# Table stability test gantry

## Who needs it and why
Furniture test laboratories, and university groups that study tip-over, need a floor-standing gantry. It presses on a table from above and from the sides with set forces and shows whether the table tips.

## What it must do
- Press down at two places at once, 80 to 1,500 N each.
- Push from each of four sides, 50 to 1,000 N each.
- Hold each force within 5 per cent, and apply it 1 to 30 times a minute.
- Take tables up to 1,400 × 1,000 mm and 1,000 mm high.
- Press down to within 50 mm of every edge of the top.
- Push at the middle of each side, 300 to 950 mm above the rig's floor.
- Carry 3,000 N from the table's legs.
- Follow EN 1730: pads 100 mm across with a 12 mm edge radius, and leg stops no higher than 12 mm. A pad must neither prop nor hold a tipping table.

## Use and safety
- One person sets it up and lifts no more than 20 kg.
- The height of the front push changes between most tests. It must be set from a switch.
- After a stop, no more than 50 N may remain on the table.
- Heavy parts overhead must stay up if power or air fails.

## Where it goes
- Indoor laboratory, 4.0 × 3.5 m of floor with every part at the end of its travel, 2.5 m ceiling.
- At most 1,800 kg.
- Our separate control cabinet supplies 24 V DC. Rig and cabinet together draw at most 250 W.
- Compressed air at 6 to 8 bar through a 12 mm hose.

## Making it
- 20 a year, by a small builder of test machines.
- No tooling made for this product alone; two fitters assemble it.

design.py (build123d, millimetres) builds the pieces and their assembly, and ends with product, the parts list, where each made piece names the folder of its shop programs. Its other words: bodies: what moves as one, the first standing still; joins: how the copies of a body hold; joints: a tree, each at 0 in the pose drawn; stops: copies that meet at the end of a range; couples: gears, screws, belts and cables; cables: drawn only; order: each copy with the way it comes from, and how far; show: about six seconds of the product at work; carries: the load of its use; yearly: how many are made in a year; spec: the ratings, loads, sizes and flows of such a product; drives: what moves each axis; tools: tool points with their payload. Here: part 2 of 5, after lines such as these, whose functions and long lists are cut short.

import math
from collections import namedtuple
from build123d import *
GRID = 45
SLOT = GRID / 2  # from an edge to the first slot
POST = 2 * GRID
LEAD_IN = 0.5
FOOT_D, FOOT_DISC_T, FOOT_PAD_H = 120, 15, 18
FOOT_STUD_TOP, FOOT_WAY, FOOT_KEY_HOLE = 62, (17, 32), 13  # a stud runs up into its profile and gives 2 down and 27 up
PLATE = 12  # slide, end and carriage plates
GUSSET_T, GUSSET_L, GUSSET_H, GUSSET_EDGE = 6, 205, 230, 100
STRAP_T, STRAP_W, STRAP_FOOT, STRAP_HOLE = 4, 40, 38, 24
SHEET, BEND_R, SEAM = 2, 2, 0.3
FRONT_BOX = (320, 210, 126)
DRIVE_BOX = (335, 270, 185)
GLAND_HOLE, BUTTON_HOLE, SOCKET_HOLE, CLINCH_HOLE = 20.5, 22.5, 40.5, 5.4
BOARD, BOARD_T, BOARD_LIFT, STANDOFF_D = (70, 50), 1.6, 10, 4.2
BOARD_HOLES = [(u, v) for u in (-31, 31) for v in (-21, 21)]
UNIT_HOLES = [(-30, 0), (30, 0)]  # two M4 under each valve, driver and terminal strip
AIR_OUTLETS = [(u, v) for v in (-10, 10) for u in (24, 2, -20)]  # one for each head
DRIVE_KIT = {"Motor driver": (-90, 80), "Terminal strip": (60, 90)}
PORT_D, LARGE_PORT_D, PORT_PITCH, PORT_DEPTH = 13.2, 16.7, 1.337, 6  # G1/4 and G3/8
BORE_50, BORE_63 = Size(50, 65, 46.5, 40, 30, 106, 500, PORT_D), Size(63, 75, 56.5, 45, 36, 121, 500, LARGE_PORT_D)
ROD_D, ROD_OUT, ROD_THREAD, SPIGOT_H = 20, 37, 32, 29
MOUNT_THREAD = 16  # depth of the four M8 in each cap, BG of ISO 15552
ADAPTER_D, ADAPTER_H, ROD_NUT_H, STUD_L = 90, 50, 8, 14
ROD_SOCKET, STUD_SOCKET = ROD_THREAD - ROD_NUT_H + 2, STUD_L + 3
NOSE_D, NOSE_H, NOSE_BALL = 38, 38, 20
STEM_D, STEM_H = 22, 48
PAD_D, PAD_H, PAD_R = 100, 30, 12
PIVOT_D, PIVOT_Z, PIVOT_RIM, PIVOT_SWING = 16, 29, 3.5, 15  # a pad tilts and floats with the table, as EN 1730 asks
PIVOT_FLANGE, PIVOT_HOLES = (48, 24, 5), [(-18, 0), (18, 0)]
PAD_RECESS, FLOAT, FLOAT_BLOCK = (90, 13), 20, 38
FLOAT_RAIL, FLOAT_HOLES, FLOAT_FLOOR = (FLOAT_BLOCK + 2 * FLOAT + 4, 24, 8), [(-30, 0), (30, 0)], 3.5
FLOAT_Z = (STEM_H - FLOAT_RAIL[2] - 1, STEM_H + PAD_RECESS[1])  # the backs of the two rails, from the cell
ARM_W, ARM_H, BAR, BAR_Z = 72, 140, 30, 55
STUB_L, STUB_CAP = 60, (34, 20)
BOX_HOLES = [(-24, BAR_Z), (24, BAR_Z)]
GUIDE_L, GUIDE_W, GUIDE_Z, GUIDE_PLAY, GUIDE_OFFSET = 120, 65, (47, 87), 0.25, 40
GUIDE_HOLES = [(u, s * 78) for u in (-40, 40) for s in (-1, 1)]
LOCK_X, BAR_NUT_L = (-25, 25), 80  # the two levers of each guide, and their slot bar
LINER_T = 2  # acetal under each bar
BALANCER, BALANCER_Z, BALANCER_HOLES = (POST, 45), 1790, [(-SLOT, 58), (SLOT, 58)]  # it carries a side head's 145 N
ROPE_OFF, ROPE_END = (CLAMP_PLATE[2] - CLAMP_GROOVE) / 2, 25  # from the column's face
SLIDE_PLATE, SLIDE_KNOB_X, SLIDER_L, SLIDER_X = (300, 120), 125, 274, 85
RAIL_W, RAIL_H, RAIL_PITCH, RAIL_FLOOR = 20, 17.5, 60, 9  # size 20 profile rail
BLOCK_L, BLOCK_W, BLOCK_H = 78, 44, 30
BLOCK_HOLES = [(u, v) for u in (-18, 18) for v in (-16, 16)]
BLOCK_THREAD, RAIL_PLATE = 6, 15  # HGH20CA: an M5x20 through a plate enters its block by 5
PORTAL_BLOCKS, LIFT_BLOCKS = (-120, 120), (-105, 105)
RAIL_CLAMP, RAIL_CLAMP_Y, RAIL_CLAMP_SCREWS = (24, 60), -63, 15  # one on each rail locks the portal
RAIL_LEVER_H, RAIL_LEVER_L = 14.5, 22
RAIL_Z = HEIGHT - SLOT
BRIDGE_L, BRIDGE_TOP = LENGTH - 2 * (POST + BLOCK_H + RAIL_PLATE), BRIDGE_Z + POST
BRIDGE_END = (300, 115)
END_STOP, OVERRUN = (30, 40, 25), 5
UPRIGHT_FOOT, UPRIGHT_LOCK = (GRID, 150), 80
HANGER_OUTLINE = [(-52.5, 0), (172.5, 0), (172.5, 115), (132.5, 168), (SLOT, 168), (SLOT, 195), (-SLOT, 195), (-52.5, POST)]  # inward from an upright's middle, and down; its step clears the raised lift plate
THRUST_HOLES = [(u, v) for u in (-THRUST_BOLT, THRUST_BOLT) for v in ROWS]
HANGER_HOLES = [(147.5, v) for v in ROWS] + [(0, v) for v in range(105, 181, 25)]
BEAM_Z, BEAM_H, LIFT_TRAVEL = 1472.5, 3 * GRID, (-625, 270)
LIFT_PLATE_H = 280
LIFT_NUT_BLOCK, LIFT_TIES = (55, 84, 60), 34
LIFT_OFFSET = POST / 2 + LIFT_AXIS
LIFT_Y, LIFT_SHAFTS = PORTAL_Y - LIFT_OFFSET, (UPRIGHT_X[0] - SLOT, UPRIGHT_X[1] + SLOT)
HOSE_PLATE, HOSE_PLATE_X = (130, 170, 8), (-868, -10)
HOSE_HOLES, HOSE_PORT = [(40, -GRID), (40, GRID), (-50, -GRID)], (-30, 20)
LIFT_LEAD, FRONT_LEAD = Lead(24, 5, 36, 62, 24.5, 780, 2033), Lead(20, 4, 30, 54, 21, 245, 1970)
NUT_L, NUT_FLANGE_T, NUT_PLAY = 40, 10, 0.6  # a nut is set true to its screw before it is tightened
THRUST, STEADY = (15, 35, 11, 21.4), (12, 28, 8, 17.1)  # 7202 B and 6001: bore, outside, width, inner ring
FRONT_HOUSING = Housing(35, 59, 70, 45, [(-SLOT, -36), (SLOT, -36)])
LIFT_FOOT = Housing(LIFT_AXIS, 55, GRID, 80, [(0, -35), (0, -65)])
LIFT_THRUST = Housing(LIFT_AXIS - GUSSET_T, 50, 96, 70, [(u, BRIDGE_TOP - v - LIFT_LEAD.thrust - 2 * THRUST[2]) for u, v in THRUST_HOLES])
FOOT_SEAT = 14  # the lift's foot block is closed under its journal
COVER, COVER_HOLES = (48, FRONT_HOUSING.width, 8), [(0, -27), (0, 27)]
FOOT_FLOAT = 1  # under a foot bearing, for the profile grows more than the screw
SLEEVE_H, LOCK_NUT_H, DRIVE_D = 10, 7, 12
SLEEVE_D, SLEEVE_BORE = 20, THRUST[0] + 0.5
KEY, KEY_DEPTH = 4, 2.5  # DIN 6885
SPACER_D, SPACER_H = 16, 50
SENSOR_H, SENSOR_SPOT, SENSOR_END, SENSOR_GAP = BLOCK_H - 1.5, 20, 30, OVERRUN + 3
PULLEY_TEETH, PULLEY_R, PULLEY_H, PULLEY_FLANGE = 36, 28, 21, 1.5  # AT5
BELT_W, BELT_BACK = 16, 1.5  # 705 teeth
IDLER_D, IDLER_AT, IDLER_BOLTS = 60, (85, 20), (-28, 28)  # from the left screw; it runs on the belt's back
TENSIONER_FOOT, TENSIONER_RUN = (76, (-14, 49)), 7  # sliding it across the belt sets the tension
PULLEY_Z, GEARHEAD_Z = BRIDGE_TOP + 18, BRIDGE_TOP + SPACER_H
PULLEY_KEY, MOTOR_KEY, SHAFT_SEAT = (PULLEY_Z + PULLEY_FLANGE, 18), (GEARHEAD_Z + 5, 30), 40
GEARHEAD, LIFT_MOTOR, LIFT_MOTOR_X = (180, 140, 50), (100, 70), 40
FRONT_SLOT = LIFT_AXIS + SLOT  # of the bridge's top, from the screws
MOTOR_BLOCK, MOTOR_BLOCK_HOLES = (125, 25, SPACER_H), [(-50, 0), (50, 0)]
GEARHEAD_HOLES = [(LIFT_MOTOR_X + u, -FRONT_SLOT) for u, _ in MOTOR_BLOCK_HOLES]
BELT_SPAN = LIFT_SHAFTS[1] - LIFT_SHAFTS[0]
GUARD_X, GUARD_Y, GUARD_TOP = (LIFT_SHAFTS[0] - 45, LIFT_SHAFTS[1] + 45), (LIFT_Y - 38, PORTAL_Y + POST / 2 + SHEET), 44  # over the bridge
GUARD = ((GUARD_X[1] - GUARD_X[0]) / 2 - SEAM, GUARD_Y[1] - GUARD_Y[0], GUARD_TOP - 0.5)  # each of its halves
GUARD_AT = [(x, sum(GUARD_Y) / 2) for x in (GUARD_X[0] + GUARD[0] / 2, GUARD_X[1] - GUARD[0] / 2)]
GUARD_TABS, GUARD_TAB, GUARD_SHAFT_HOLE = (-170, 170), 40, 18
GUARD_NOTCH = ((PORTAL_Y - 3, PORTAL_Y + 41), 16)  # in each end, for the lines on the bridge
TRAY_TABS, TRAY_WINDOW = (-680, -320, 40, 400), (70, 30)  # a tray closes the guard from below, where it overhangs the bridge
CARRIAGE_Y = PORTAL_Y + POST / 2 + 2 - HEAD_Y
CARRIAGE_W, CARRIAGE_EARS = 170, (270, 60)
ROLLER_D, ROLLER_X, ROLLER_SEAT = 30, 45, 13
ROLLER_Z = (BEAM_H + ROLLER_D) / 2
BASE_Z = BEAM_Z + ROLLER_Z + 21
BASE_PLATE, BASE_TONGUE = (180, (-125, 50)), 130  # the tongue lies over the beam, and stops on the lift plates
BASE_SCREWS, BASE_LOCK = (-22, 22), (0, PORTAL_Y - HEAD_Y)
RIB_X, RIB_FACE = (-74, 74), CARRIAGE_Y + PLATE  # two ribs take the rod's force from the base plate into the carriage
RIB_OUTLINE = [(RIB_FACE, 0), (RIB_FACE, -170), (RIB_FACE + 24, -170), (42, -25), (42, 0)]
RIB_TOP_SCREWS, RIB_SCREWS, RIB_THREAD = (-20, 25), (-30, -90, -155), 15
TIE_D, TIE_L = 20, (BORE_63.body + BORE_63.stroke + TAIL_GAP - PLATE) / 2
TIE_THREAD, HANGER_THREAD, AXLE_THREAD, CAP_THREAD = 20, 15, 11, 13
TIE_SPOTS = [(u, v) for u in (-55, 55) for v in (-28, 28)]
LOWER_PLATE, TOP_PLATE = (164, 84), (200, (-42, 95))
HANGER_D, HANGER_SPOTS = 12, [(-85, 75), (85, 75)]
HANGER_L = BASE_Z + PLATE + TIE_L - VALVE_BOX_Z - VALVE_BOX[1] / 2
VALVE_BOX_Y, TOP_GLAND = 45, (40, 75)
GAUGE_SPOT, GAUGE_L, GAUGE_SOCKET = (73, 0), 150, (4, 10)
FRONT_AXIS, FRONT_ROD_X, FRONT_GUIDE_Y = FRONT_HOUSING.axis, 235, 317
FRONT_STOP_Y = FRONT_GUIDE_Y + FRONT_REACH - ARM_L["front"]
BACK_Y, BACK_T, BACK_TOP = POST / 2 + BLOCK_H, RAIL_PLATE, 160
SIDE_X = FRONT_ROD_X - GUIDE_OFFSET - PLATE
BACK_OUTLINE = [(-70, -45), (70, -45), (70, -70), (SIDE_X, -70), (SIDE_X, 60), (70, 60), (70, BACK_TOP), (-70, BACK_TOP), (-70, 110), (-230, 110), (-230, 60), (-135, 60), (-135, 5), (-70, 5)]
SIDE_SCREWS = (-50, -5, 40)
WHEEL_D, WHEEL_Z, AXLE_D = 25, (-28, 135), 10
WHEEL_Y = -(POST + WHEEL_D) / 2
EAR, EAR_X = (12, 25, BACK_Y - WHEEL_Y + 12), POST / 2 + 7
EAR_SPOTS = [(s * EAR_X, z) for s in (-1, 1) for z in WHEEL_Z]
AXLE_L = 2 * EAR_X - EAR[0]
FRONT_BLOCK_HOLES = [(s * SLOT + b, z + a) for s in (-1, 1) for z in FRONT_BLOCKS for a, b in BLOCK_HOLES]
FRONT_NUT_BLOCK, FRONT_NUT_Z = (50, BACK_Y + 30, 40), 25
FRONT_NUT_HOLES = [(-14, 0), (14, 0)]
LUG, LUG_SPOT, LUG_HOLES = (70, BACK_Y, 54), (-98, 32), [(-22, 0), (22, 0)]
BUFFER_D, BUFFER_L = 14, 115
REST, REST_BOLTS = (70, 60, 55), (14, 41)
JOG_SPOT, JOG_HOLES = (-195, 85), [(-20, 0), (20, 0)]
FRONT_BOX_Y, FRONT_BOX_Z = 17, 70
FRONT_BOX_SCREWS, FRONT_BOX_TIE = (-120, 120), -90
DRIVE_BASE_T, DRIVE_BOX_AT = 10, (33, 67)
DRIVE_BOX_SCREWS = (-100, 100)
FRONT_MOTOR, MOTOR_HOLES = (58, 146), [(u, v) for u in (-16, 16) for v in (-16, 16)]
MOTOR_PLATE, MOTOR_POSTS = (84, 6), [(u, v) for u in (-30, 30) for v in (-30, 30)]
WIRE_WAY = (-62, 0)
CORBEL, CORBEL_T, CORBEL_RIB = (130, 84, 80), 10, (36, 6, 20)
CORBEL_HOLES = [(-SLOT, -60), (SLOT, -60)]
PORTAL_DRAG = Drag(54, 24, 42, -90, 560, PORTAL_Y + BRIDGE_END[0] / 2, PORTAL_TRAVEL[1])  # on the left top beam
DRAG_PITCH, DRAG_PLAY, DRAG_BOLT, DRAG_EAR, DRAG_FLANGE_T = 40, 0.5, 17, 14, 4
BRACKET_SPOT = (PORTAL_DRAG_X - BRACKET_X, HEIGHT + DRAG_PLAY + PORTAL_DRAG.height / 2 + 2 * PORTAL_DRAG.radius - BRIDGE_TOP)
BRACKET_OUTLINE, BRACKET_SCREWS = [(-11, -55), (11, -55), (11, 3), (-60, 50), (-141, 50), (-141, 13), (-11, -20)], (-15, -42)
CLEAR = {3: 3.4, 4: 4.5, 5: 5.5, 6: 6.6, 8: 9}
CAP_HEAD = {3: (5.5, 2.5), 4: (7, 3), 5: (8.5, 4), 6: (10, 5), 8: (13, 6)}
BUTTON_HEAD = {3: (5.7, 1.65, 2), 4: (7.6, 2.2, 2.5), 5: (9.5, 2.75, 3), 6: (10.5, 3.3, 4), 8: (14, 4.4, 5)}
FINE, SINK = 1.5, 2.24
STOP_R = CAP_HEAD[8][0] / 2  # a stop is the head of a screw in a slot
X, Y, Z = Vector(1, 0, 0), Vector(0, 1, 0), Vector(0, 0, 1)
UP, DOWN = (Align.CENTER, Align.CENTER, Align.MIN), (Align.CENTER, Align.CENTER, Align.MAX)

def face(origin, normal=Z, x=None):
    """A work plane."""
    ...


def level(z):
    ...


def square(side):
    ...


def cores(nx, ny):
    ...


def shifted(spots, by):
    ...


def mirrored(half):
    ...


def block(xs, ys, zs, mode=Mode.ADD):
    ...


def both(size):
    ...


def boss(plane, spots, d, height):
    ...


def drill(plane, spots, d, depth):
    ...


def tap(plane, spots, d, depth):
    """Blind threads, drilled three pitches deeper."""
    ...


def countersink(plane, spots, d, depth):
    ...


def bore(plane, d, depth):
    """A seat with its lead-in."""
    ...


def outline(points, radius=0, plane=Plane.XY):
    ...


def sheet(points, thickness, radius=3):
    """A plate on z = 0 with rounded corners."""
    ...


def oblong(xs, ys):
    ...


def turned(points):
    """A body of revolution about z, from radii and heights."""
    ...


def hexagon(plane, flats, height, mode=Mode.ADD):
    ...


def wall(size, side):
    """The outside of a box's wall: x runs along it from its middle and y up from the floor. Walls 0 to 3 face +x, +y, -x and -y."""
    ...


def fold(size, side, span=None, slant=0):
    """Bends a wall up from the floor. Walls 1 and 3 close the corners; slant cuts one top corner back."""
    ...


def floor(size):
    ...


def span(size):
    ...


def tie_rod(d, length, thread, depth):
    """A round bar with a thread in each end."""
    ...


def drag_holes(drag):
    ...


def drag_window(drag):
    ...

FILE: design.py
def make_reach_guide():
    """Takes a bar of an arm, here the lower one; z is from the rod, and y from the plate that carries it."""
    low, high = -GUIDE_Z[1], -GUIDE_Z[0]
    bed = -BAR_Z - BAR / 2 - LINER_T
    with BuildPart() as guide:
        block(both(GUIDE_L), (-GUIDE_W, 0), (low, high))
        block(both(GUIDE_L), [-GUIDE_OFFSET + s * (BAR / 2 + GUIDE_PLAY) for s in (-1, 1)], (bed, high), Mode.SUBTRACT)
        drill(level(bed), [(x, -GUIDE_OFFSET) for x in LOCK_X], CLEAR[6], bed - low)
        drill(Plane.XZ.offset(GUIDE_W), [(u, v) for u, v in GUIDE_HOLES if v < 0], CLEAR[6], GUIDE_W)
    return guide.part


def make_guide_liner():
    with BuildPart() as liner:
        sheet(oblong(both(GUIDE_L), both(BAR)), LINER_T, 1)
        drill(level(LINER_T), [(x, 0) for x in LOCK_X], CLEAR[6], LINER_T)
    return liner.part


def make_arm_plate():
    with BuildPart() as plate:
        sheet(oblong(both(ARM_W), both(ARM_H)), PLATE)
        drill(level(PLATE), [(0, 0)], BORE_50.spigot + 0.5, PLATE)
        countersink(level(PLATE), square(BORE_50.square) + [(0, -BAR_Z), (0, BAR_Z)], 8, PLATE)
        drill(level(PLATE), BOX_HOLES, 6, PLATE)
    return plate.part


def make_stub_cap():
    side, height = STUB_CAP
    with BuildPart() as cap:
        sheet(oblong(both(side), both(side)), height)
        countersink(level(height), [(0, 0)], 8, height)
    return cap.part


def make_adapter():
    r, h = ADAPTER_D / 2, ADAPTER_H
    with BuildPart() as adapter:
        turned([(0, 0), (r - 1, 0), (r, 1), (r, 10), (r - 7, 10), (r - 7, 18), (r, 18), (r, h - 12), (r - 12, h), (0, h)])
        tap(level(h), [(0, 0)], 12, STUD_SOCKET)
        drill(face((0, 0, 0), -Z), [(0, 0)], 16, ROD_SOCKET)
        drill(face((0, 0, 0), -Z), [(0, 0)], 16 - FINE, ROD_SOCKET + 3 * FINE)
    return adapter.part


# Vertical heads


def make_pad():
    with BuildPart() as pad:
        Cylinder(PAD_D / 2, PAD_H, align=UP)
        fillet(pad.edges().group_by(Axis.Z)[-1], PAD_R)
        chamfer(pad.edges().group_by(Axis.Z)[0], 1)
        drill(face((0, 0, 0), -Z), [(0, 0)], *PAD_RECESS)
        tap(face((0, 0, PAD_RECESS[1]), -Z), FLOAT_HOLES, 4, 8)
    return pad.part


def make_carriage_plate():
    """y is from the middle of the crossbeam; the ears of two carriages meet before their boxes do."""
    half, ear, ear_h = CARRIAGE_W / 2, CARRIAGE_EARS[0] / 2, CARRIAGE_EARS[1] / 2
    top = BASE_Z - BEAM_Z
    with BuildPart() as plate:
        sheet(mirrored([(half, -top), (half, -ear_h), (ear, -ear_h), (ear, ear_h), (half, ear_h), (half, top)]), PLATE)
        drill(level(PLATE), [(u * ROLLER_X, v * ROLLER_Z) for u, v in square(2)], ROLLER_SEAT, PLATE)
        tap(face((0, top, PLATE / 2), Y), [(u, 0) for u in BASE_SCREWS], 6, 15)
        countersink(level(PLATE), [(u, top + v) for u in RIB_X for v in RIB_SCREWS], 6, PLATE)
    return plate.part


def make_head_rib():
    """x is from the rod toward the rear, and y up from the base plate."""
    with BuildPart() as rib:
        sheet(RIB_OUTLINE, PLATE)
        tap(face((0, 0, PLATE / 2), Y), [(u, 0) for u in RIB_TOP_SCREWS], 6, RIB_THREAD)
        tap(face((RIB_FACE, 0, PLATE / 2), -X), [(v, 0) for v in RIB_SCREWS], 6, RIB_THREAD)
    return rib.part


def base_screws():
    return [(u, CARRIAGE_Y + PLATE / 2) for u in BASE_SCREWS] + [(u, v) for u in RIB_X for v in RIB_TOP_SCREWS]


def make_base_plate():
    width, (front, rear) = BASE_PLATE
    with BuildPart() as plate:
        sheet(mirrored([(BASE_TONGUE / 2, front), (BASE_TONGUE / 2, CARRIAGE_Y + 5), (width / 2, CARRIAGE_Y + 5), (width / 2, rear)]), PLATE, 5)
        extrude(outline(oblong(both(BORE_63.side + 3), both(BORE_63.side + 3)), 4), PLATE, dir=Z, mode=Mode.SUBTRACT)
        drill(level(PLATE), TIE_SPOTS, CLEAR[8], PLATE)
        drill(level(PLATE), base_screws(), CLEAR[6], PLATE)
        drill(level(PLATE), [BASE_LOCK], 8, PLATE)
    return plate.part


def cylinder_seat():
    drill(level(PLATE), [(0, 0)], BORE_63.spigot + 0.5, PLATE)
    countersink(level(PLATE), TIE_SPOTS, 8, PLATE)


def make_lower_plate():
    with BuildPart() as plate:
        sheet(oblong(*map(both, LOWER_PLATE)), PLATE, 5)
        cylinder_seat()
        countersink(level(PLATE), square(BORE_63.square), 8, PLATE)
        drill(level(PLATE), [GAUGE_SPOT], CLEAR[6], PLATE)
    return plate.part


def make_top_plate():
    with BuildPart() as plate:
        sheet(oblong(both(TOP_PLATE[0]), TOP_PLATE[1]), PLATE, 5)
        cylinder_seat()
        drill(level(PLATE), square(BORE_63.square), CLEAR[8], PLATE)
        drill(level(PLATE), HANGER_SPOTS, CLEAR[6], PLATE)
        drill(level(PLATE), [TOP_GLAND], 20, PLATE)
    return plate.part


def make_parallel_rod():
    with BuildPart() as rod:
        tie_rod(TIE_D, TIE_L, 8, TIE_THREAD)
    return rod.part


def make_box_hanger():
    with BuildPart() as rod:
        tie_rod(HANGER_D, HANGER_L, 6, HANGER_THREAD)
    return rod.part


# Portal and lift


def bridge_end_screws():
    """Those of the two rail blocks and the rail clamp."""
    return [spot for u in PORTAL_BLOCKS for spot in shifted(BLOCK_HOLES, (u, 0))] + shifted(square(RAIL_CLAMP_SCREWS), (RAIL_CLAMP_Y, 0))


def make_bridge_end():
    """x is toward the rear, and y from the rail."""
    width, height = BRIDGE_END
    top = BRIDGE_TOP - RAIL_Z
    with BuildPart() as plate:
        sheet(oblong(both(width), (top - height, top)), RAIL_PLATE, 5)
        drill(level(RAIL_PLATE), shifted(cores(2, 2), (0, top - POST / 2)), CLEAR[8], RAIL_PLATE)
        drill(level(RAIL_PLATE), bridge_end_screws(), CLEAR[5], RAIL_PLATE)
        tap(face((width / 2, top, RAIL_PLATE / 2), X), [(v, 0) for v in BRACKET_SCREWS], 6, 16)
    return plate.part


def make_chain_bracket():
    """It takes the moving end of the portal's drag chain; y is from the top of the bridge."""
    with BuildPart() as bracket:
        sheet(BRACKET_OUTLINE, GUSSET_T)
        extrude(outline(shifted(oblong(both(PORTAL_DRAG.width - 4), both(PORTAL_DRAG.height)), BRACKET_SPOT), 3), GUSSET_T, dir=Z, mode=Mode.SUBTRACT)
        drill(level(GUSSET_T), shifted(drag_holes(PORTAL_DRAG), BRACKET_SPOT), 4, GUSSET_T)
        drill(level(GUSSET_T), [(0, v) for v in BRACKET_SCREWS], CLEAR[6], GUSSET_T)
    return bracket.part


def make_end_stop():
    with BuildPart() as stop:
        Box(*END_STOP, align=UP)
        drill(level(END_STOP[2]), [(0, 0)], CLEAR[8], END_STOP[2])
    return stop.part


def make_hanger_plate():
    with BuildPart() as plate:
        sheet(HANGER_OUTLINE, GUSSET_T, 5)
        drill(level(GUSSET_T), HANGER_HOLES + THRUST_HOLES, CLEAR[8], GUSSET_T)
    return plate.part


def make_upright_foot():
    with BuildPart() as foot:
        sheet(oblong(both(UPRIGHT_FOOT[0]), (-POST / 2, UPRIGHT_FOOT[1] - POST / 2)), PLATE)
        countersink(face((0, 0, 0), -Z), cores(1, 2), 8, PLATE)
        drill(level(PLATE), [(0, UPRIGHT_LOCK)], 8, PLATE)
    return foot.part


def beam_screws():
    return [(u, v) for u, v in cores(2, 3) if v]


def lift_block_screws():
    return [(SLOT + b, v + a) for v in LIFT_BLOCKS for a, b in BLOCK_HOLES]


def make_lift_plate():
    """x is toward the front, where an arm carries the nut block."""
    half, arm, nose = LIFT_PLATE_H / 2, BEAM_H / 2, LIFT_OFFSET + LIFT_NUT_BLOCK[0] / 2
    with BuildPart() as plate:
        sheet([(-POST / 2, -half), (POST / 2, -half), (POST / 2, -arm), (nose, -arm), (nose, arm), (POST / 2, arm), (POST / 2, half), (-POST / 2, half)], RAIL_PLATE)
        drill(level(RAIL_PLATE), beam_screws() + shifted(square(LIFT_TIES), (LIFT_OFFSET, 0)), CLEAR[8], RAIL_PLATE)
        drill(level(RAIL_PLATE), lift_block_screws(), CLEAR[5], RAIL_PLATE)
    return plate.part


def nut_seat(lead, height):
    bore(level(height / 2), lead.body + NUT_PLAY, height)
    tap(level(height / 2), [(0, -lead.ears), (0, lead.ears)], 6, 12)


def make_lift_nut_block():
    width, length, height = LIFT_NUT_BLOCK
    end = SLOT + BLOCK_H
    with BuildPart() as seat:
        block(both(width), (end - length, end), both(height))
        nut_seat(LIFT_LEAD, height)
        tap(face((0, end, 0), Y), square(LIFT_TIES), 8, 22)
    return seat.part


def make_hose_plate():
    thickness = HOSE_PLATE[2]
    with BuildPart() as plate:
        sheet(oblong(*map(both, HOSE_PLATE[:2])), thickness, 5)
        drill(level(thickness), HOSE_HOLES, CLEAR[8], thickness)
        drill(level(thickness), [HOSE_PORT], PORT_D, thickness)
    return plate.part


def housing(size, bearing, count, depth=None):
    """A bearing block with its top at z = 0 and its screw on the z axis; its back is toward -x."""
    block((-size.axis, size.length - size.axis), both(size.width), (-size.height, 0))
    bore(Plane.XY, bearing[1], count * bearing[2] + FOOT_FLOAT * (count == 1))
    drill(Plane.XY, [(0, 0)], bearing[1] - 7, depth or size.height)
    drill(Plane.YZ.offset(size.length - size.axis), size.bolts, CLEAR[8], size.length)
    if count > 1:
        tap(Plane.XY, COVER_HOLES, 5, 11)


def make_lift_thrust_block():
    """Its four bolts lie in the bridge's slots, across the load."""
    with BuildPart() as seat:
        housing(LIFT_THRUST, THRUST, 2)
    return seat.part


def make_lift_foot_block():
    with BuildPart() as seat:
        housing(LIFT_FOOT, STEADY, 1, FOOT_SEAT)
    return seat.part


def make_front_thrust_block():
    with BuildPart() as seat:
        housing(FRONT_HOUSING, THRUST, 2)
    return seat.part


def make_front_foot_block():
    with BuildPart() as seat:
        housing(FRONT_HOUSING, STEADY, 1)
    return seat.part


def make_bearing_cover():
    with BuildPart() as cover:
        sheet(oblong(*map(both, COVER[:2])), COVER[2])
        drill(level(COVER[2]), [(0, 0)], THRUST[1] - 6, COVER[2])
        drill(level(COVER[2]), COVER_HOLES, CLEAR[5], COVER[2])
    return cover.part


def make_sleeve():
    with BuildPart() as sleeve:
        Cylinder(SLEEVE_D / 2, SLEEVE_H, align=UP)
        drill(level(SLEEVE_H), [(0, 0)], SLEEVE_BORE, SLEEVE_H)
    return sleeve.part


def make_spacer():
    with BuildPart() as spacer:
        Cylinder(SPACER_D / 2, SPACER_H, align=UP)
        chamfer(spacer.edges().filter_by(GeomType.CIRCLE), LEAD_IN)
        drill(level(SPACER_H), [(0, 0)], CLEAR[8], SPACER_H)
    return spacer.part


def make_motor_block():
    """It takes the gearhead's torque into the bridge."""
    with BuildPart() as motor_block:
        Box(*MOTOR_BLOCK, align=UP)
        drill(level(MOTOR_BLOCK[2]), MOTOR_BLOCK_HOLES, CLEAR[8], MOTOR_BLOCK[2])
    return motor_block.part


def belt_guard(end):
    """A channel with one end wall, upside down over the belt; its tabs reach the upper slot in the bridge's rear."""
    eye, rear = GUARD_TOP + SLOT, wall(GUARD, 3)
    floor(GUARD)
    for side in (1, 3, end):
        fold(GUARD, side)
    ys, height = GUARD_NOTCH
    block(both(2 * GUARD[0]), [GUARD_AT[0][1] - y for y in ys], (GUARD_TOP - height, GUARD_TOP), Mode.SUBTRACT)
    for u in GUARD_TABS:
        tab = oblong([u + s for s in both(GUARD_TAB)], (GUARD[2], eye + GUARD_TAB / 2))
        extrude(outline(tab, plane=rear), SHEET, dir=-rear.z_dir)
    drill(rear, [(u, eye) for u in GUARD_TABS], CLEAR[8], SHEET)


def make_left_guard():
    with BuildPart() as guard:
        belt_guard(2)
    return guard.part


def make_right_guard():
    """The shaft and the motor block stand through it."""
    shaft = (LIFT_SHAFTS[1] - GUARD_AT[1][0], GUARD_AT[1][1] - LIFT_Y)
    window = shifted(oblong(*(both(s + 2) for s in MOTOR_BLOCK[:2])), (shaft[0] - LIFT_MOTOR_X, shaft[1] - FRONT_SLOT))
    with BuildPart() as guard:
        belt_guard(0)
        drill(level(SHEET), [shaft], GUARD_SHAFT_HOLE, SHEET)
        extrude(outline(window, 1), SHEET, dir=Z, mode=Mode.SUBTRACT)
    return guard.part


def make_guard_tray():
    """Its origin is over the front slot of the bridge's top, in the middle of the cage; the lock nuts stand through it, and the tensioner on its wide tab."""
    slot, idler = LIFT_Y + FRONT_SLOT, LIFT_SHAFTS[0] + IDLER_AT[0]
    with BuildPart() as tray:
        sheet(oblong((GUARD_X[0] + SHEET + 1, GUARD_X[1] - SHEET - 1), (GUARD_Y[0] + SHEET + 1 - slot, -SLOT)), SHEET)
        with Locations(*[(x, -SLOT / 2) for x in TRAY_TABS]):
            Box(GUARD_TAB, GRID + 2, SHEET, align=UP)
        with Locations((idler, -SLOT / 2)):
            Box(TENSIONER_FOOT[0] + 4, GRID + 2, SHEET, align=UP)
        with Locations(*[(x, LIFT_Y - slot) for x in LIFT_SHAFTS]):
            Box(*TRAY_WINDOW, SHEET, align=UP, mode=Mode.SUBTRACT)
        drill(level(SHEET), [(x, 0) for x in (*TRAY_TABS, *(idler + u for u in IDLER_BOLTS))], CLEAR[8], SHEET)
    return tray.part


# Front carriage and drive


def make_back_plate():
    """Its z points from its rear face toward the column."""
    with BuildPart() as plate:
        sheet(BACK_OUTLINE, BACK_T)
        top = level(BACK_T)
        drill(top, FRONT_BLOCK_HOLES, CLEAR[5], BACK_T)
        drill(top, EAR_SPOTS, CLEAR[6], BACK_T)
        drill(top, shifted(FRONT_NUT_HOLES, (POST / 2 + FRONT_AXIS, FRONT_NUT_Z)) + shifted(LUG_HOLES, LUG_SPOT) + shifted(JOG_HOLES, JOG_SPOT), CLEAR[6], BACK_T)
        tap(face((SIDE_X, 0, BACK_T / 2), X), [(v, 0) for v in SIDE_SCREWS], 8, 20)
    return plate.part


def make_side_plate():
    """x is from the middle of the column toward the table; z points toward the arm."""
    rear, front = FRONT_BOX_Y - FRONT_BOX[0] / 2 + SHEET, FRONT_BOX_Y + FRONT_BOX[0] / 2 - 2 * SHEET
    low, top, end = -GUIDE_Z[1] - 4, FRONT_BOX_Z + FRONT_BOX[1] / 2 - SHEET, FRONT_GUIDE_Y + GUIDE_L / 2
    skirt = FRONT_BOX_Z - FRONT_BOX[1] / 2
    with BuildPart() as plate:
        sheet([(rear, skirt), (0, skirt), (BACK_Y - 15, low), (end, low), (end, -low), (front, -low), (front, top), (rear, top)], PLATE)
        countersink(level(PLATE), [(BACK_Y + BACK_T / 2, v) for v in SIDE_SCREWS], 8, PLATE)
        drill(level(PLATE), shifted(GUIDE_HOLES, (FRONT_GUIDE_Y, 0)), 6, PLATE)
        drill(level(PLATE), [(FRONT_STOP_Y - STOP_R, 0)], 8, PLATE)
        tap(face((FRONT_BOX_Y, top, PLATE / 2), Y), [(u, 0) for u in FRONT_BOX_SCREWS], 4, 10)
        tap(face((rear, FRONT_BOX_Z + FRONT_BOX_TIE, PLATE / 2), -X), [(0, 0)], 4, 10)
    return plate.part


def make_ear():
    with BuildPart() as ear:
        Box(*EAR, align=UP)
        tap(face((0, 0, 0), -Z), [(0, 0)], 6, 17)
        drill(Plane.YZ.offset(EAR[0] / 2), [(0, BACK_Y - WHEEL_Y)], CLEAR[6], EAR[0])
    return ear.part


def make_wheel_axle():
    with BuildPart() as axle:
        tie_rod(AXLE_D - 0.1, AXLE_L, 6, AXLE_THREAD)
    return axle.part


def make_wheel():
    with BuildPart() as wheel:
        Cylinder(WHEEL_D / 2, AXLE_L - 1, align=UP)
        chamfer(wheel.edges().filter_by(GeomType.CIRCLE), 1)
        drill(level(AXLE_L), [(0, 0)], AXLE_D, AXLE_L)
    return wheel.part


def make_front_nut_block():
    width, length, height = FRONT_NUT_BLOCK
    with BuildPart() as seat:
        block(both(width), (BACK_Y - length, BACK_Y), both(height))
        nut_seat(FRONT_LEAD, height)
        tap(face((0, BACK_Y, 0), Y), FRONT_NUT_HOLES, 6, 17)
    return seat.part


def make_stop_lug():
    with BuildPart() as lug:
        Box(*LUG)
        tap(face((0, LUG[1] / 2, 0), Y), LUG_HOLES, 6, 17)
        tap(face((0, SLOT - LUG[1] / 2, -LUG[2] / 2), -Z), [(0, 0)], 8, 18)
    return lug.part


def make_rest_block():
    """The lower hard stop of the front carriage, on the column's left face."""
    with BuildPart() as rest:
        block((-REST[0], 0), (-POST / 2 + REST[1] / 2, POST / 2), (-REST[2], 0))
        drill(face((-REST[0], 0, 0), -X), [(SLOT, v) for v in REST_BOLTS], CLEAR[8], REST[0])
    return rest.part


def make_corbel():
    top, bottom, height = CORBEL
    place, rib, depth = CORBEL_RIB
    with BuildPart() as corbel:
        sheet(mirrored([(bottom / 2, -height), (top / 2, 0)]), CORBEL_T, 0)
        for s in (-1, 1):
            block((s * place - rib / 2, s * place + rib / 2), (-height, 0), (0, depth))
        drill(level(CORBEL_T), CORBEL_HOLES, CLEAR[8], CORBEL_T)
    return corbel.part


def make_drive_base():
    """Its origin is the middle of the drive box."""
    column = tuple(-s for s in DRIVE_BOX_AT)
    shaft = (column[0] + POST / 2 + FRONT_AXIS, column[1])
    width, depth = DRIVE_BOX[0] - 2 * (SHEET + SEAM), DRIVE_BOX[1] - 2 * SHEET
    with BuildPart() as base:
        sheet(oblong(both(width), both(depth)), DRIVE_BASE_T)
        top = level(DRIVE_BASE_T)
        countersink(top, shifted(cores(2, 2), column), 8, DRIVE_BASE_T)
        drill(top, [shaft, *shifted([WIRE_WAY], column)], 22, DRIVE_BASE_T)
        drill(top, shifted(MOTOR_POSTS, shaft), 8, DRIVE_BASE_T)
        for spot in DRIVE_KIT.values():
            countersink(face((0, 0, 0), -Z), shifted(UNIT_HOLES, (spot[0], -spot[1])), 4, DRIVE_BASE_T)
        for s in (-1, 1):
            tap(face((0, s * depth / 2, DRIVE_BASE_T / 2), Y * s), [(u, 0) for u in DRIVE_BOX_SCREWS], 4, 10)
    return base.part


def make_motor_plate():
    side, thickness = MOTOR_PLATE
    with BuildPart() as plate:
        sheet(oblong(both(side), both(side)), thickness)
        drill(level(thickness), [(0, 0)], 28.5, thickness)
        drill(level(thickness), MOTOR_HOLES, CLEAR[5], thickness)
        drill(level(thickness), MOTOR_POSTS, CLEAR[8], thickness)
    return plate.part


def make_amplifier():
    """The bare board of a head's load cell amplifier and valve driver."""
    with BuildPart() as board:
        sheet(oblong(*map(both, BOARD)), BOARD_T, 0)
        drill(level(BOARD_T), BOARD_HOLES, 3.2, BOARD_T)
    return board.part


# Bought parts, drawn to their outsides


def shank(d, length):
    turned([(0, 0), (d / 2, 0), (d / 2, 0.5 - length), (d / 2 - 0.5, -length), (0, -length)])


def make_cap_screw(d, length):
    head, key = CAP_HEAD[d]
    with BuildPart() as screw:
        shank(d, length)
        Cylinder(head / 2, d, align=UP)
        hexagon(level(d), key, -0.55 * d, Mode.SUBTRACT)
    return screw.part


def make_button_screw(d, length):
    head, height, key = BUTTON_HEAD[d]
    with BuildPart() as screw:
        shank(d, length)
        turned([(0, 0), (head / 2, 0), (head / 2, 0.15 * height), (0.42 * head, 0.55 * height), (0.6 * key + 0.2, height), (0, height)])
        hexagon(level(height), key, -0.6 * height, Mode.SUBTRACT)
    return screw.part


def make_sunk_screw(d, length):
    with BuildPart() as screw:
        shank(d, length)
        Cone(d / 2, SINK * d / 2, (SINK - 1) * d / 2, align=DOWN)
        hexagon(Plane.XY, BUTTON_HEAD[d][2], -0.4 * d, Mode.SUBTRACT)
    return screw.part

def make_set_screw(d, length):
    with BuildPart() as screw:
        shank(d, length)
        hexagon(Plane.XY, d / 2, -0.4 * d, Mode.SUBTRACT)
    return screw.part


def make_stud(d, length):
    with BuildPart() as stud:
        shank(d, length)
    return stud.part


def make_clinch_nut():
    with BuildPart() as nut:
        turned([(2, -0.9), (CLINCH_HOLE / 2, -0.9), (CLINCH_HOLE / 2, 0), (3.95, 0), (3.95, 2), (2, 2)])
    return nut.part


def make_nut(d, flats, height):
    with BuildPart() as nut:
        hexagon(Plane.XY, flats, height)
        drill(level(height), [(0, 0)], d, height)
    return nut.part


def make_knob(head, length):
    r = head / 2
    with BuildPart() as knob:
        shank(8, length)
        turned([(0, 0), (8, 0), (8, 6), (r - 1, 7), (r, 8), (r, 16), (r - 3, 19), (0, 19)])
    return knob.part


def make_lever(d, length):
    """A ratcheting clamp lever, with its handle along x."""
    hub, height, reach = 2.25 * d, 4 * d, 10 * d
    with BuildPart() as lever:
        shank(d, length)
        Cylinder(hub / 2, height, align=UP)
        extrude(outline([(0, height - d - 3), (reach, height + d), (reach, height + 2 * d), (0, height)], 2, Plane.XZ), 0.7 * d, both=True)
    return lever.part


def make_bar_nut():
    """For the slot of an arm's bar; its origin is on the bar's face, with x along the slot."""
    with BuildPart() as nut:
        extrude(outline(mirrored([(4, -8.3), (7.8, -4.5), (7.8, -2.2), (3.9, -2.2), (3.9, -0.6)]), plane=Plane.YZ), BAR_NUT_L / 2, both=True)
        drill(Plane.XY, [(x, 0) for x in LOCK_X], 6, 9)
    return nut.part


def make_slot_nut(d):
    """Its origin is on the profile's face, with x along the slot."""
    with BuildPart() as nut:
        extrude(outline(mirrored([(7, -11.5), (9.5, -9), (9.5, -5), (4.9, -5), (4.9, -1)]), plane=Plane.YZ), 10, both=True)
        drill(Plane.XY, [(0, 0)], d, 12)
    return nut.part


def make_column_slider():
    """Two screws, set with thread locker, give it its running play; two knobs draw it tight."""
    with BuildPart() as slider:
        extrude(outline(mirrored([(6.5, -12), (9.7, -8.8), (9.7, -5), (4.9, -5), (4.9, -0.5)]), plane=Plane.YZ), SLIDER_L / 2, both=True)
        for x, d in ((SLIDER_X, 6), (SLIDE_KNOB_X, 8)):
            drill(Plane.XY, [(-x, 0), (x, 0)], d, 12)
    return slider.part


def make_foot():
    r = FOOT_D / 2
    with BuildPart() as foot:
        turned([(0, 0), (r, 0), (r, 9), (r - 8, FOOT_PAD_H - 3), (14, FOOT_PAD_H), (8, FOOT_PAD_H), (8, FOOT_STUD_TOP), (0, FOOT_STUD_TOP)])
        hexagon(level(FOOT_STUD_TOP), 8, -8, Mode.SUBTRACT)  # for a key, through the deck
        for way in (X, Y, -X, -Y):
            drill(face(way * r + Z * 5, way), [(0, 0)], 6, 25)  # for the bar that turns it
    return foot.part


def rail_holes(length):
    count = int((length - 20) // RAIL_PITCH) + 1
    return [((k - (count - 1) / 2) * RAIL_PITCH, 0) for k in range(count)]


def make_rail(length):
    half = RAIL_W / 2
    with BuildPart() as rail:
        extrude(outline(mirrored([(half, 0), (half, 6), (half - 2, 8), (half - 2, 11), (half, 13), (half, RAIL_H)]), plane=Plane.YZ), length / 2, both=True)
        drill(level(RAIL_H), rail_holes(length), 6.2, RAIL_H)
        drill(level(RAIL_H), rail_holes(length), 9.5, RAIL_H - RAIL_FLOOR)
    return rail.part


def make_rail_block():
    half = RAIL_W / 2 + 0.05
    with BuildPart() as carriage:
        block(both(BLOCK_L), both(BLOCK_W), (4.6, BLOCK_H))
        extrude(outline(mirrored([(half, 0), (half, 6.05), (half - 2, 8.05), (half - 2, 10.95), (half, 12.95), (half, RAIL_H + 0.1)]), plane=Plane.YZ), BLOCK_L, both=True, mode=Mode.SUBTRACT)
        drill(level(BLOCK_H), BLOCK_HOLES, 5, BLOCK_THREAD)
    return carriage.part


def make_rail_clamp():
    """Its lever comes in from -y, and squeezes the rail against the far jaw."""
    length, width = RAIL_CLAMP
    with BuildPart() as clamp:
        block(both(length), both(width), (4.6, BLOCK_H))
        block(both(length), (-RAIL_W / 2 - 0.5, RAIL_W / 2), (0, RAIL_H + 0.3), Mode.SUBTRACT)
        drill(level(BLOCK_H), square(RAIL_CLAMP_SCREWS), 5, BLOCK_THREAD)
        drill(face((0, -width / 2, RAIL_LEVER_H), -Y), [(0, 0)], 6, (width - RAIL_W) / 2)
    return clamp.part


def make_roller_stud():
    """Its shoulder bears on a plate at z = 0. Turning it sets the roller to the beam; the collar is drawn on centre."""
    collar = ROLLER_SEAT / 2 - 0.1
    with BuildPart() as stud:
        turned([(0, -22), (5, -22), (5, -11), (collar, -11), (collar, 0), (10, 0), (10, 6.8), (6, 6.8), (6, 42.2), (9, 42.2), (9, 45), (0, 45)])
        hexagon(level(45), 6, -5, Mode.SUBTRACT)
    return stud.part


def make_roller():
    r, ridge = ROLLER_D / 2, SLOT + 2
    with BuildPart() as roller:
        turned([(6.05, 7), (r, 7), (r, ridge - 4.8), (r + 4, ridge - 4.8), (r + 4, ridge + 4.8), (r, ridge + 4.8), (r, 42), (6.05, 42)])
    return roller.part


def ports(size):
    return [face((size.side / 2, 0, z), X) for z in (-size.cap / 2, size.cap / 2 - span(size))]


def make_barrel(size):
    """Caps, tube and tie rods; the rod leaves along z from the front cap's face."""
    length = span(size)
    with BuildPart() as barrel:
        for z in (-size.cap, -length):
            extrude(outline(oblong(both(size.side), both(size.side)), 7, level(z)), size.cap, dir=Z)
        boss(level(-length), [(0, 0)], size.bore + 5, length)
        boss(level(-length), square(size.square), 8, length)
        boss(level(-length - 4), [(0, 0)], size.spigot, length + 4 + SPIGOT_H)
        drill(level(-size.cap), [(0, 0)], size.bore, length - 2 * size.cap)
        drill(level(-8), [(0, 0)], 26, length - 14)  # cushion chambers
        drill(level(SPIGOT_H), [(0, 0)], ROD_D + 0.1, SPIGOT_H + size.cap)
        for plane in (Plane.XY, face((0, 0, -length), -Z)):
            drill(plane, square(size.square), 8, MOUNT_THREAD)
        for port in ports(size):
            drill(port, [(0, 0)], size.port, PORT_DEPTH + 3)
            drill(port, [(0, 0)], 7, size.side / 2)
    return barrel.part


def make_piston_rod(size):
    """Its origin is the shoulder of the rod's thread. The piston's lands are two lip seals and the wear strip over the magnet."""
    back = size.cap - span(size) - ROD_OUT
    front, r = back + size.body - 2 * size.cap, size.bore / 2
    lands = [point for a, b in ((3, 11), (16, 30), (35, 43)) for point in ((r - 2, back + a), (r - 0.05, back + a), (r - 0.05, back + b), (r - 2, back + b))]
    with BuildPart() as rod:
        turned([(0, back - 20), (11, back - 20), (12.5, back), (r - 2, back), *lands, (r - 2, front), (12.5, front), (11, front + 20), (ROD_D / 2, front + 20), (ROD_D / 2, 0), (8, 0), (8, ROD_THREAD), (0, ROD_THREAD)])
    return rod.part


def make_elbow(port):
    """A push-in elbow with its flow control; the hose leaves along x."""
    with BuildPart() as elbow:
        turned([(0, -PORT_DEPTH), (port / 2, -PORT_DEPTH), (port / 2, 0), (port / 2 + 2, 0), (port / 2 + 2, 19), (4, 19), (4, 26), (0, 26)])
        boss(face((0, 0, 11), X), [(0, 0)], 14, 22)
        drill(level(13), [(0, 0)], 6, 13 + PORT_DEPTH)
        drill(face((22, 0, 11), X), [(0, 0)], 8, 22)
    return elbow.part


def make_hose_tee():
    """A corner union on a hose plate: the main comes in along y, and the branch leaves along x."""
    with BuildPart() as tee:
        turned([(0, -PORT_DEPTH), (PORT_D / 2, -PORT_DEPTH), (PORT_D / 2, 0), (11, 0), (11, 26), (0, 26)])
        for way in (X, Y):
            boss(face((0, 0, 14), way), [(0, 0)], 18, 28)
        for way in (X, Y):
            drill(face(way * 28 + Z * 14, way), [(0, 0)], 12, 12)
            drill(face(way * 28 + Z * 14, way), [(0, 0)], 7, 30)
    return tee.part


def make_reed_switch():
    """Clips round a tie rod on the z axis."""
    with BuildPart() as switch:
        block((-5.5, 5.5), (-17, 1.5), both(22))
        drill(level(11), [(0, 0)], 8, 22)
        block(both(8), (0, 2), both(22), Mode.SUBTRACT)
    return switch.part


def make_load_cell(d, height, neck):
    top = neck + height
    with BuildPart() as cell:
        turned([(0, neck), (d / 2 - 2, neck), (d / 2, neck + 2), (d / 2, top - 2), (d / 2 - 2, top), (0, top)])
        boss(level(-STUD_L), [(0, 0)], 12, top + 2 * STUD_L)
        if neck:
            hexagon(Plane.XY, 30, neck)
    return cell.part


def make_nose():
    """The housing of a ball unit: its ball rolls on the table's edge, so that the edge can rise."""
    r, ball = NOSE_D / 2, NOSE_BALL / 2
    with BuildPart() as nose:
        Cylinder(r, NOSE_H - ball + 4, align=UP)
        fillet(nose.edges().group_by(Axis.Z)[-1], r - ball)
        with Locations((0, 0, NOSE_H - ball)):
            Sphere(ball + 0.05, mode=Mode.SUBTRACT)
        drill(face((0, 0, 0), -Z), [(0, 0)], 12, STUD_L + 2)
    return nose.part


def make_nose_ball():
    with BuildPart() as ball:
        Sphere(NOSE_BALL / 2)
    return ball.part


def make_pivot_stem():
    """Its shoulder meets the foot's rim at the end of the swing."""
    swing = math.radians(PIVOT_SWING)
    with BuildPart() as stem:
        Cylinder(STEM_D / 2, PIVOT_Z - PIVOT_RIM * math.cos(swing) - STEM_D / 2 * math.sin(swing), align=UP)
        with Locations((0, 0, PIVOT_Z)):
            Sphere(PIVOT_D / 2)
        drill(face((0, 0, 0), -Z), [(0, 0)], 12, STUD_L + 2)
    return stem.part


def make_pivot_foot():
    """Its origin is that of the stem."""
    length, width, thickness = PIVOT_FLANGE
    with BuildPart() as foot:
        extrude(outline(oblong(both(length), both(width)), 5, level(FLOAT_Z[0])), thickness, dir=-Z)
        boss(level(PIVOT_Z - PIVOT_RIM), [(0, 0)], STEM_D, FLOAT_Z[0] - PIVOT_Z + PIVOT_RIM)
        with Locations((0, 0, PIVOT_Z)):
            Sphere(PIVOT_D / 2 + 0.03, mode=Mode.SUBTRACT)
        drill(level(FLOAT_Z[0]), PIVOT_HOLES, CLEAR[4], thickness)
    return foot.part


def float_section(play):
    _, width, height = FLOAT_RAIL
    return mirrored([(width / 2 - 2 + play, 0), (width / 2 + play, height + play)])


def make_float_rail():
    """Its back is on z = 0; the block stops on its wide ends."""
    length, width, height = FLOAT_RAIL
    with BuildPart() as rail:
        extrude(outline(float_section(0), plane=Plane.YZ), length / 2, both=True)
        for s in (-1, 1):
            block((s * (FLOAT_BLOCK / 2 + FLOAT), s * length / 2), both(width + 6), (0, height))
        drill(level(height), FLOAT_HOLES, CLEAR[4], height)
        drill(level(height), FLOAT_HOLES, 7.5, height - FLOAT_FLOOR)
        drill(face((0, 0, 0), -Z), PIVOT_HOLES, 4, 6)
    return rail.part


def make_float_block():
    """It runs on two crossed rails; its origin is the back of the upper one."""
    height = FLOAT_Z[1] - FLOAT_Z[0]
    with BuildPart() as runner:
        block(both(FLOAT_BLOCK), both(FLOAT_BLOCK), (3, height - 3))
        for plane in (Plane.YZ, Plane((0, 0, height), X, Y)):
            extrude(outline(float_section(0.04), plane=plane), FLOAT_BLOCK, both=True, mode=Mode.SUBTRACT)
    return runner.part


def make_balancer():
    """Its back is on z = 0, and its rope leaves along -y."""
    d, height = BALANCER
    with BuildPart() as case:
        sheet(oblong(both(d), (0, BALANCER_HOLES[0][1] + 12)), STRAP_T, 5)
        Cylinder(d / 2, height, align=UP)
        chamfer(case.edges().group_by(Axis.Z)[-1], 6)
        boss(face((0, 2 - d / 2, ROPE_OFF), -Y), [(0, 0)], 12, 14)
        drill(level(STRAP_T), BALANCER_HOLES, CLEAR[8], STRAP_T)
    return case.part


def make_rope_end():
    with BuildPart() as end:
        shank(6, 12)
        hexagon(Plane.XY, 10, 5)
        Cylinder(3.5, ROPE_END, align=UP)
    return end.part


def make_tie_saddle():
    with BuildPart() as saddle:
        sheet(oblong(both(14), both(10)), 10, 2)
        drill(face((0, 0, 0), -Z), [(0, 0)], 4, 9)
    return saddle.part


def make_gauge():
    with BuildPart() as gauge:
        sheet(oblong((-10, 22), both(40)), GAUGE_L, 5)
        drill(face((0, 0, 0), -Z), [(0, 0)], 6, 12)
        drill(level(GAUGE_L), [GAUGE_SOCKET], 8, 10)
    return gauge.part


def make_gauge_plug():
    with BuildPart() as plug:
        shank(8, 8)
        Cylinder(8, 20, align=UP)
        with Locations((0, 0, 32)):
            Sphere(18)
    return plug.part


def make_lead_screw(lead, top):
    """Its origin is the shoulder under the thrust bearings; the front screw's thread is rings, the others' is plain."""
    foot, end, r = lead.foot - lead.thrust, top - lead.thrust, lead.d / 2
    seat = 2 * THRUST[2] + SLEEVE_H - 1
    thread = seat + 2 * LOCK_NUT_H + 4
    turns = range(foot + 2 * lead.pitch, -30, lead.pitch) if lead is FRONT_LEAD else ()
    flanks = [point for z in turns for point in ((r, z), (r - lead.pitch / 2, z + lead.pitch / 3), (r, z + 2 * lead.pitch / 3))]
    with BuildPart() as screw:
        lower = [(0, foot - 10), (6 - LEAD_IN, foot - 10), (6, foot - 10 + LEAD_IN), (6, foot), (8, foot), (8, foot + 4), (r, foot + 4)]
        upper = [(9.9, -25), (9.9, 0), (7.5, 0), (7.5, seat - LEAD_IN), (7, seat), (7, thread), (DRIVE_D / 2, thread), (DRIVE_D / 2, end - LEAD_IN), (DRIVE_D / 2 - LEAD_IN, end), (0, end)]
        turned([*lower, *flanks, (r, -25), *upper])
        if lead is LIFT_LEAD:
            for z, length in (PULLEY_KEY, MOTOR_KEY):
                block((DRIVE_D / 2 - KEY_DEPTH, DRIVE_D), both(KEY), (z - lead.thrust, z + length - lead.thrust), Mode.SUBTRACT)
    return screw.part


def make_lead_nut(lead):
    with BuildPart() as nut:
        Cylinder(lead.flange / 2, NUT_FLANGE_T, align=UP)
        block(both(lead.body + 6), both(lead.flange), (0, NUT_FLANGE_T), Mode.INTERSECT)
        Cylinder(lead.body / 2, NUT_L, align=DOWN)
        drill(level(NUT_FLANGE_T), [(0, 0)], lead.d + 0.2, NUT_L + NUT_FLANGE_T)
        drill(level(NUT_FLANGE_T), [(0, -lead.ears), (0, lead.ears)], CLEAR[6], NUT_FLANGE_T)
    return nut.part


def make_ring(bearing, outer):
    bore, outside, width, inner = bearing
    with BuildPart() as ring:
        Cylinder((outside if outer else inner) / 2, width, align=UP)
        drill(level(width), [(0, 0)], inner + 0.6 if outer else bore, width)
    return ring.part


def make_key(length):
    with BuildPart() as key:
        block((DRIVE_D / 2 - KEY_DEPTH, DRIVE_D / 2 - KEY_DEPTH + KEY), both(KEY), (0, length))
    return key.part


def keyed_bore(height):
    drill(level(height), [(0, 0)], DRIVE_D, height)
    block((0, DRIVE_D / 2 + 1.8), both(KEY), (0, height), Mode.SUBTRACT)


def make_pulley():
    with BuildPart() as pulley:
        with BuildSketch():
            Circle(PULLEY_R)
            with PolarLocations(PULLEY_R, PULLEY_TEETH):
                Rectangle(2.2, 2.7, mode=Mode.SUBTRACT)
        extrude(amount=PULLEY_H)
        for z in (0, PULLEY_H - PULLEY_FLANGE):
            boss(level(z), [(0, 0)], 2 * PULLEY_R + 6, PULLEY_FLANGE)
        keyed_bore(PULLEY_H)
        drill(face((-PULLEY_R, 0, PULLEY_H / 2), -X), [(0, 0)], 5, PULLEY_R)
    return pulley.part


def tangent(a, ra, b, rb):
    """The ends of the line that runs from one circle to the next; those that it goes round clockwise have negative radii."""
    way = (b - a).normalized().rotate(Axis.Z, -math.degrees(math.asin((rb - ra) / (b - a).length)))
    return a + way.cross(Z) * ra, b + way.cross(Z) * rb


def make_belt():
    """Its origin is on the left screw. Only its back is drawn."""
    left, right, idler = Vector(0, 0), Vector(BELT_SPAN, 0), Vector(IDLER_AT)
    with BuildPart() as belt:
        for out, mode in ((BELT_BACK, Mode.ADD), (0, Mode.SUBTRACT)):
            r, dent = PULLEY_R + out, out - BELT_BACK - IDLER_D / 2
            runs = [tangent(left, r, right, r), tangent(right, r, idler, dent), tangent(idler, dent, left, r)]
            with BuildSketch():
                with BuildLine():
                    for (start, end), (following, _) in zip(runs, runs[1:] + runs[:1]):
                        Line(start, end)
                        TangentArc(end, following, tangent=end - start)
                make_face()
            extrude(amount=BELT_W, dir=Z, mode=mode)
    return belt.part


def idler_bolts():
    return [(u, FRONT_SLOT - IDLER_AT[1]) for u in IDLER_BOLTS]


def make_tensioner():
    """Its origin is on the guard's tray, under the idler."""
    seat = PULLEY_Z - BRIDGE_TOP - SHEET
    with BuildPart() as arm:
        sheet(oblong(both(TENSIONER_FOOT[0]), TENSIONER_FOOT[1]), 6, 5)
        turned([(0, 0), (9, 0), (9, seat - 0.2), (5, seat - 0.2), (5, seat + PULLEY_H + 0.2), (8, seat + PULLEY_H + 0.2), (8, seat + PULLEY_H + 2), (0, seat + PULLEY_H + 2)])
        with BuildSketch(), Locations(*idler_bolts()):
            SlotCenterToCenter(2 * TENSIONER_RUN, CLEAR[8], rotation=90)
        extrude(amount=6, mode=Mode.SUBTRACT)
    return arm.part


def make_idler():
    with BuildPart() as idler:
        Cylinder(IDLER_D / 2, PULLEY_H, align=UP)
        drill(level(PULLEY_H), [(0, 0)], 10.1, PULLEY_H)
    return idler.part


def make_lift_motor():
    """A flat hollow-shaft gearhead on the z axis, with its motor on top, off the shaft's axis."""
    length, width, height = GEARHEAD
    with BuildPart() as case:
        sheet(oblong((-width / 2, length - width / 2), both(width)), height, 12)
        chamfer(case.edges().group_by(Axis.Z)[-1], 6)
        boss(level(height), [(LIFT_MOTOR_X, 0)], LIFT_MOTOR[0] - 6, 6)
        boss(level(height + 6), [(LIFT_MOTOR_X, 0)], LIFT_MOTOR[0], LIFT_MOTOR[1] - 6)
        chamfer(case.edges().group_by(Axis.Z)[-1], 4)
        drill(level(height), GEARHEAD_HOLES, CLEAR[8], height)
        drill(level(44.2), [(0, 0)], 25.1, 44.2)
    return case.part


def make_hollow_shaft():
    with BuildPart() as shaft:
        Cylinder(12.5, 44, align=UP)
        keyed_bore(SHAFT_SEAT)
    return shaft.part


def make_front_motor():
    d, length = FRONT_MOTOR
    with BuildPart() as case:
        turned([(6.05, 20), (6.05, -3), (14, -3), (14, 0), (d / 2, 0), (d / 2, 55), (d / 2 - 1, 55), (d / 2 - 1, 57), (d / 2, 57), (d / 2, length - 2), (d / 2 - 2, length), (0, length), (0, 20)])
        drill(face((0, 0, 0), -Z), MOTOR_HOLES, 5, 12)
    return case.part


def make_front_motor_shaft():
    with BuildPart() as shaft:
        boss(level(-32), [(0, 0)], DRIVE_D, 51.8)
    return shaft.part


def make_coupling():
    with BuildPart() as coupling:
        turned([(6, 0), (15, 0), (15, 14), (14, 14), (14, 26), (15, 26), (15, 40), (6, 40)])
    return coupling.part


def make_proximity_switch():
    with BuildPart() as switch:
        block((-10, SENSOR_END), both(20), (0, SENSOR_H))
        drill(level(SENSOR_H), [(0, 0)], CLEAR[5], SENSOR_H)
        drill(level(SENSOR_H), [(0, 0)], 10, SENSOR_H - RAIL_FLOOR)
    return switch.part


def make_buffer():
    with BuildPart() as rod:
        turned([(0, -14), (4, -14), (4, 0), (BUFFER_D, 0), (BUFFER_D, 22), (BUFFER_D / 2, 30), (BUFFER_D / 2, BUFFER_L), (0, BUFFER_L)])
    return rod.part


def make_jog_switch():
    with BuildPart() as switch:
        sheet(oblong(both(64), (-55, 0)), 52)
        drill(face((0, 0, 26), Y), JOG_HOLES, 6, 14)
    return switch.part


def make_jog_lever():
    with BuildPart() as lever:
        turned([(0, 0), (17, 0), (14, 8), (7, 12), (0, 12)])
        with Locations((0, 0, 26)):
            Sphere(18)
    return lever.part


def unit_holes():
    drill(face((0, 0, 0), -Z), UNIT_HOLES, 4, 10)


def make_regulator():
    """Its inlet is a swivel elbow, and the take-off on its top gives the valve its pilot air."""
    with BuildPart() as regulator:
        sheet(oblong((-45, 0), both(50)), 50, 4)
        block((0, 40), both(46), (0, 46))
        boss(face((40, 0, 25), X), [(-12, 0)], 17, 6)
        block((40, 62), (0, 20), (15, 35))
        boss(level(46), [(28, -10)], 9, 5)
        unit_holes()
    return regulator.part


def make_valve():
    with BuildPart() as valve:
        block((-38, 36), both(22), (0, 35))
        block((-52, -38), both(22), (3, 48))
        boss(level(35), [(-12, 0), (12, 0)], 14, 12)
        boss(level(35), [(-29, 0)], 9, 8)
        boss(face((36, 0, 17), X), [(0, 0)], 16, 10)
        unit_holes()
    return valve.part


def make_dump_valve():
    with BuildPart() as valve:
        block((-38, 36), both(42), (0, 35))
        block((-52, -38), both(22), (3, 48))
        boss(level(35), AIR_OUTLETS, 17, 12)
        boss(face((36, 0, 17), X), [(0, 0)], 17, 10)
        unit_holes()
    return valve.part


def make_cable_clamp():
    with BuildPart() as clamp:
        block(both(76), both(12), (0, 34))
        block(both(56), both(12), (14, 26), Mode.SUBTRACT)
        unit_holes()
    return clamp.part


def make_filter_regulator():
    with BuildPart() as unit:
        block(both(76), both(48), (0, 48))
        boss(face((-44, 0, 24), X), [(0, 0)], 36, 88)
        boss(level(48), [(0, 0)], 40, 14)
        unit_holes()
    return unit.part


def make_motor_driver():
    with BuildPart() as driver:
        block(both(90), both(56), (0, 30))
        block(both(70), (-28, -16), (30, 42))
        unit_holes()
    return driver.part


def make_terminal_strip():
    with BuildPart() as terminals:
        block(both(90), both(35), (0, 12))
        with Locations((0, 0, 12)), GridLocations(5, 0, 16, 1):
            Box(4.5, 40, 28, align=UP)
        unit_holes()
    return terminals.part


def make_standoff():
    with BuildPart() as standoff:
        Cylinder(STANDOFF_D / 2, BOARD_LIFT, align=UP)
        drill(level(BOARD_LIFT), [(0, 0)], 3, BOARD_LIFT)
    return standoff.part


def make_gland():
    with BuildPart() as gland:
        hexagon(Plane.XY, 24, 5)
        turned([(0, -10), (10, -10), (10, 5), (12, 7), (12, 20), (9.5, 26), (0, 26)])
        drill(level(26), [(0, 0)], 15, 36)
    return gland.part


def make_button():
    with BuildPart() as button:
        turned([(0, -30), (9, -30), (9, -10), (11, -10), (11, 0), (14, 0), (14, 8), (17, 9), (17, 18), (12, 22), (0, 23)])
    return button.part


def make_socket():
    with BuildPart() as socket:
        turned([(0, -14), (20, -14), (20, 0), (32, 0), (32, 3), (29, 6), (17, 6), (17, -6), (0, -6)])
    return socket.part


def drag_heights(drag):
    """Of the middles of the lower and the upper run, over the beam."""
    low = drag.height / 2 + DRAG_PLAY
    return low, low + 2 * drag.radius


def drag_lies(drag):
    return drag.bend + drag.travel + 5


def drag_bolt(drag):
    """It stands in the beam's outer slot."""
    return (drag.fixed + DRAG_BOLT, drag.width / 2 + DRAG_PLAY - SLOT)


def chain_links(drag, path):
    """Links along a wire, as one piece."""
    with BuildSketch(face(path @ 0, path % 0, Y)) as section:
        Rectangle(drag.width, drag.height)
        Polygon(*drag_window(drag), align=None, mode=Mode.SUBTRACT)
    sweep(section.sketch, path)
    gaps = [face(path @ (s / path.length), path % (s / path.length), Y) for s in range(DRAG_PITCH, int(path.length) - DRAG_PITCH // 2, DRAG_PITCH)]
    with Locations(*gaps), Locations((-drag.width / 2, 0), (drag.width / 2, 0)):
        Box(4, 2 * drag.height, 3, mode=Mode.SUBTRACT)


def make_drag_chain(drag):
    """The links that always lie on the beam, and the bracket of the fixed end."""
    with BuildPart() as chain:
        chain_links(drag, Wire([Edge.make_line((drag.fixed, 0, drag.height / 2), (drag_lies(drag), 0, drag.height / 2))]))
        block((drag.fixed - 1, drag.fixed + 30), both(drag.width), (0, DRAG_FLANGE_T))
        drill(level(DRAG_FLANGE_T), [drag_bolt(drag)], CLEAR[8], DRAG_FLANGE_T)
    return chain.part


def make_drag_chain_bend(drag):
    """The upper links, which travel, and the flange of the moving end."""
    _, high = drag_heights(drag)
    with BuildPart() as chain:
        with BuildLine() as path:
            TangentArc((drag.bend - drag.radius, 0, high - drag.radius), (drag.bend, 0, high), tangent=Z)
            Line((drag.bend, 0, high), (drag.end, 0, high))
        chain_links(drag, path.wire())
        flange = face((drag.end, 0, high), X)
        extrude(outline(oblong(both(drag.width + 2 * DRAG_EAR), both(drag.height)), plane=flange), DRAG_FLANGE_T, dir=-X)
        extrude(outline(drag_window(drag), plane=flange), DRAG_FLANGE_T, dir=-X, mode=Mode.SUBTRACT)
        drill(flange, drag_holes(drag), CLEAR[4], DRAG_FLANGE_T)
    return chain.part
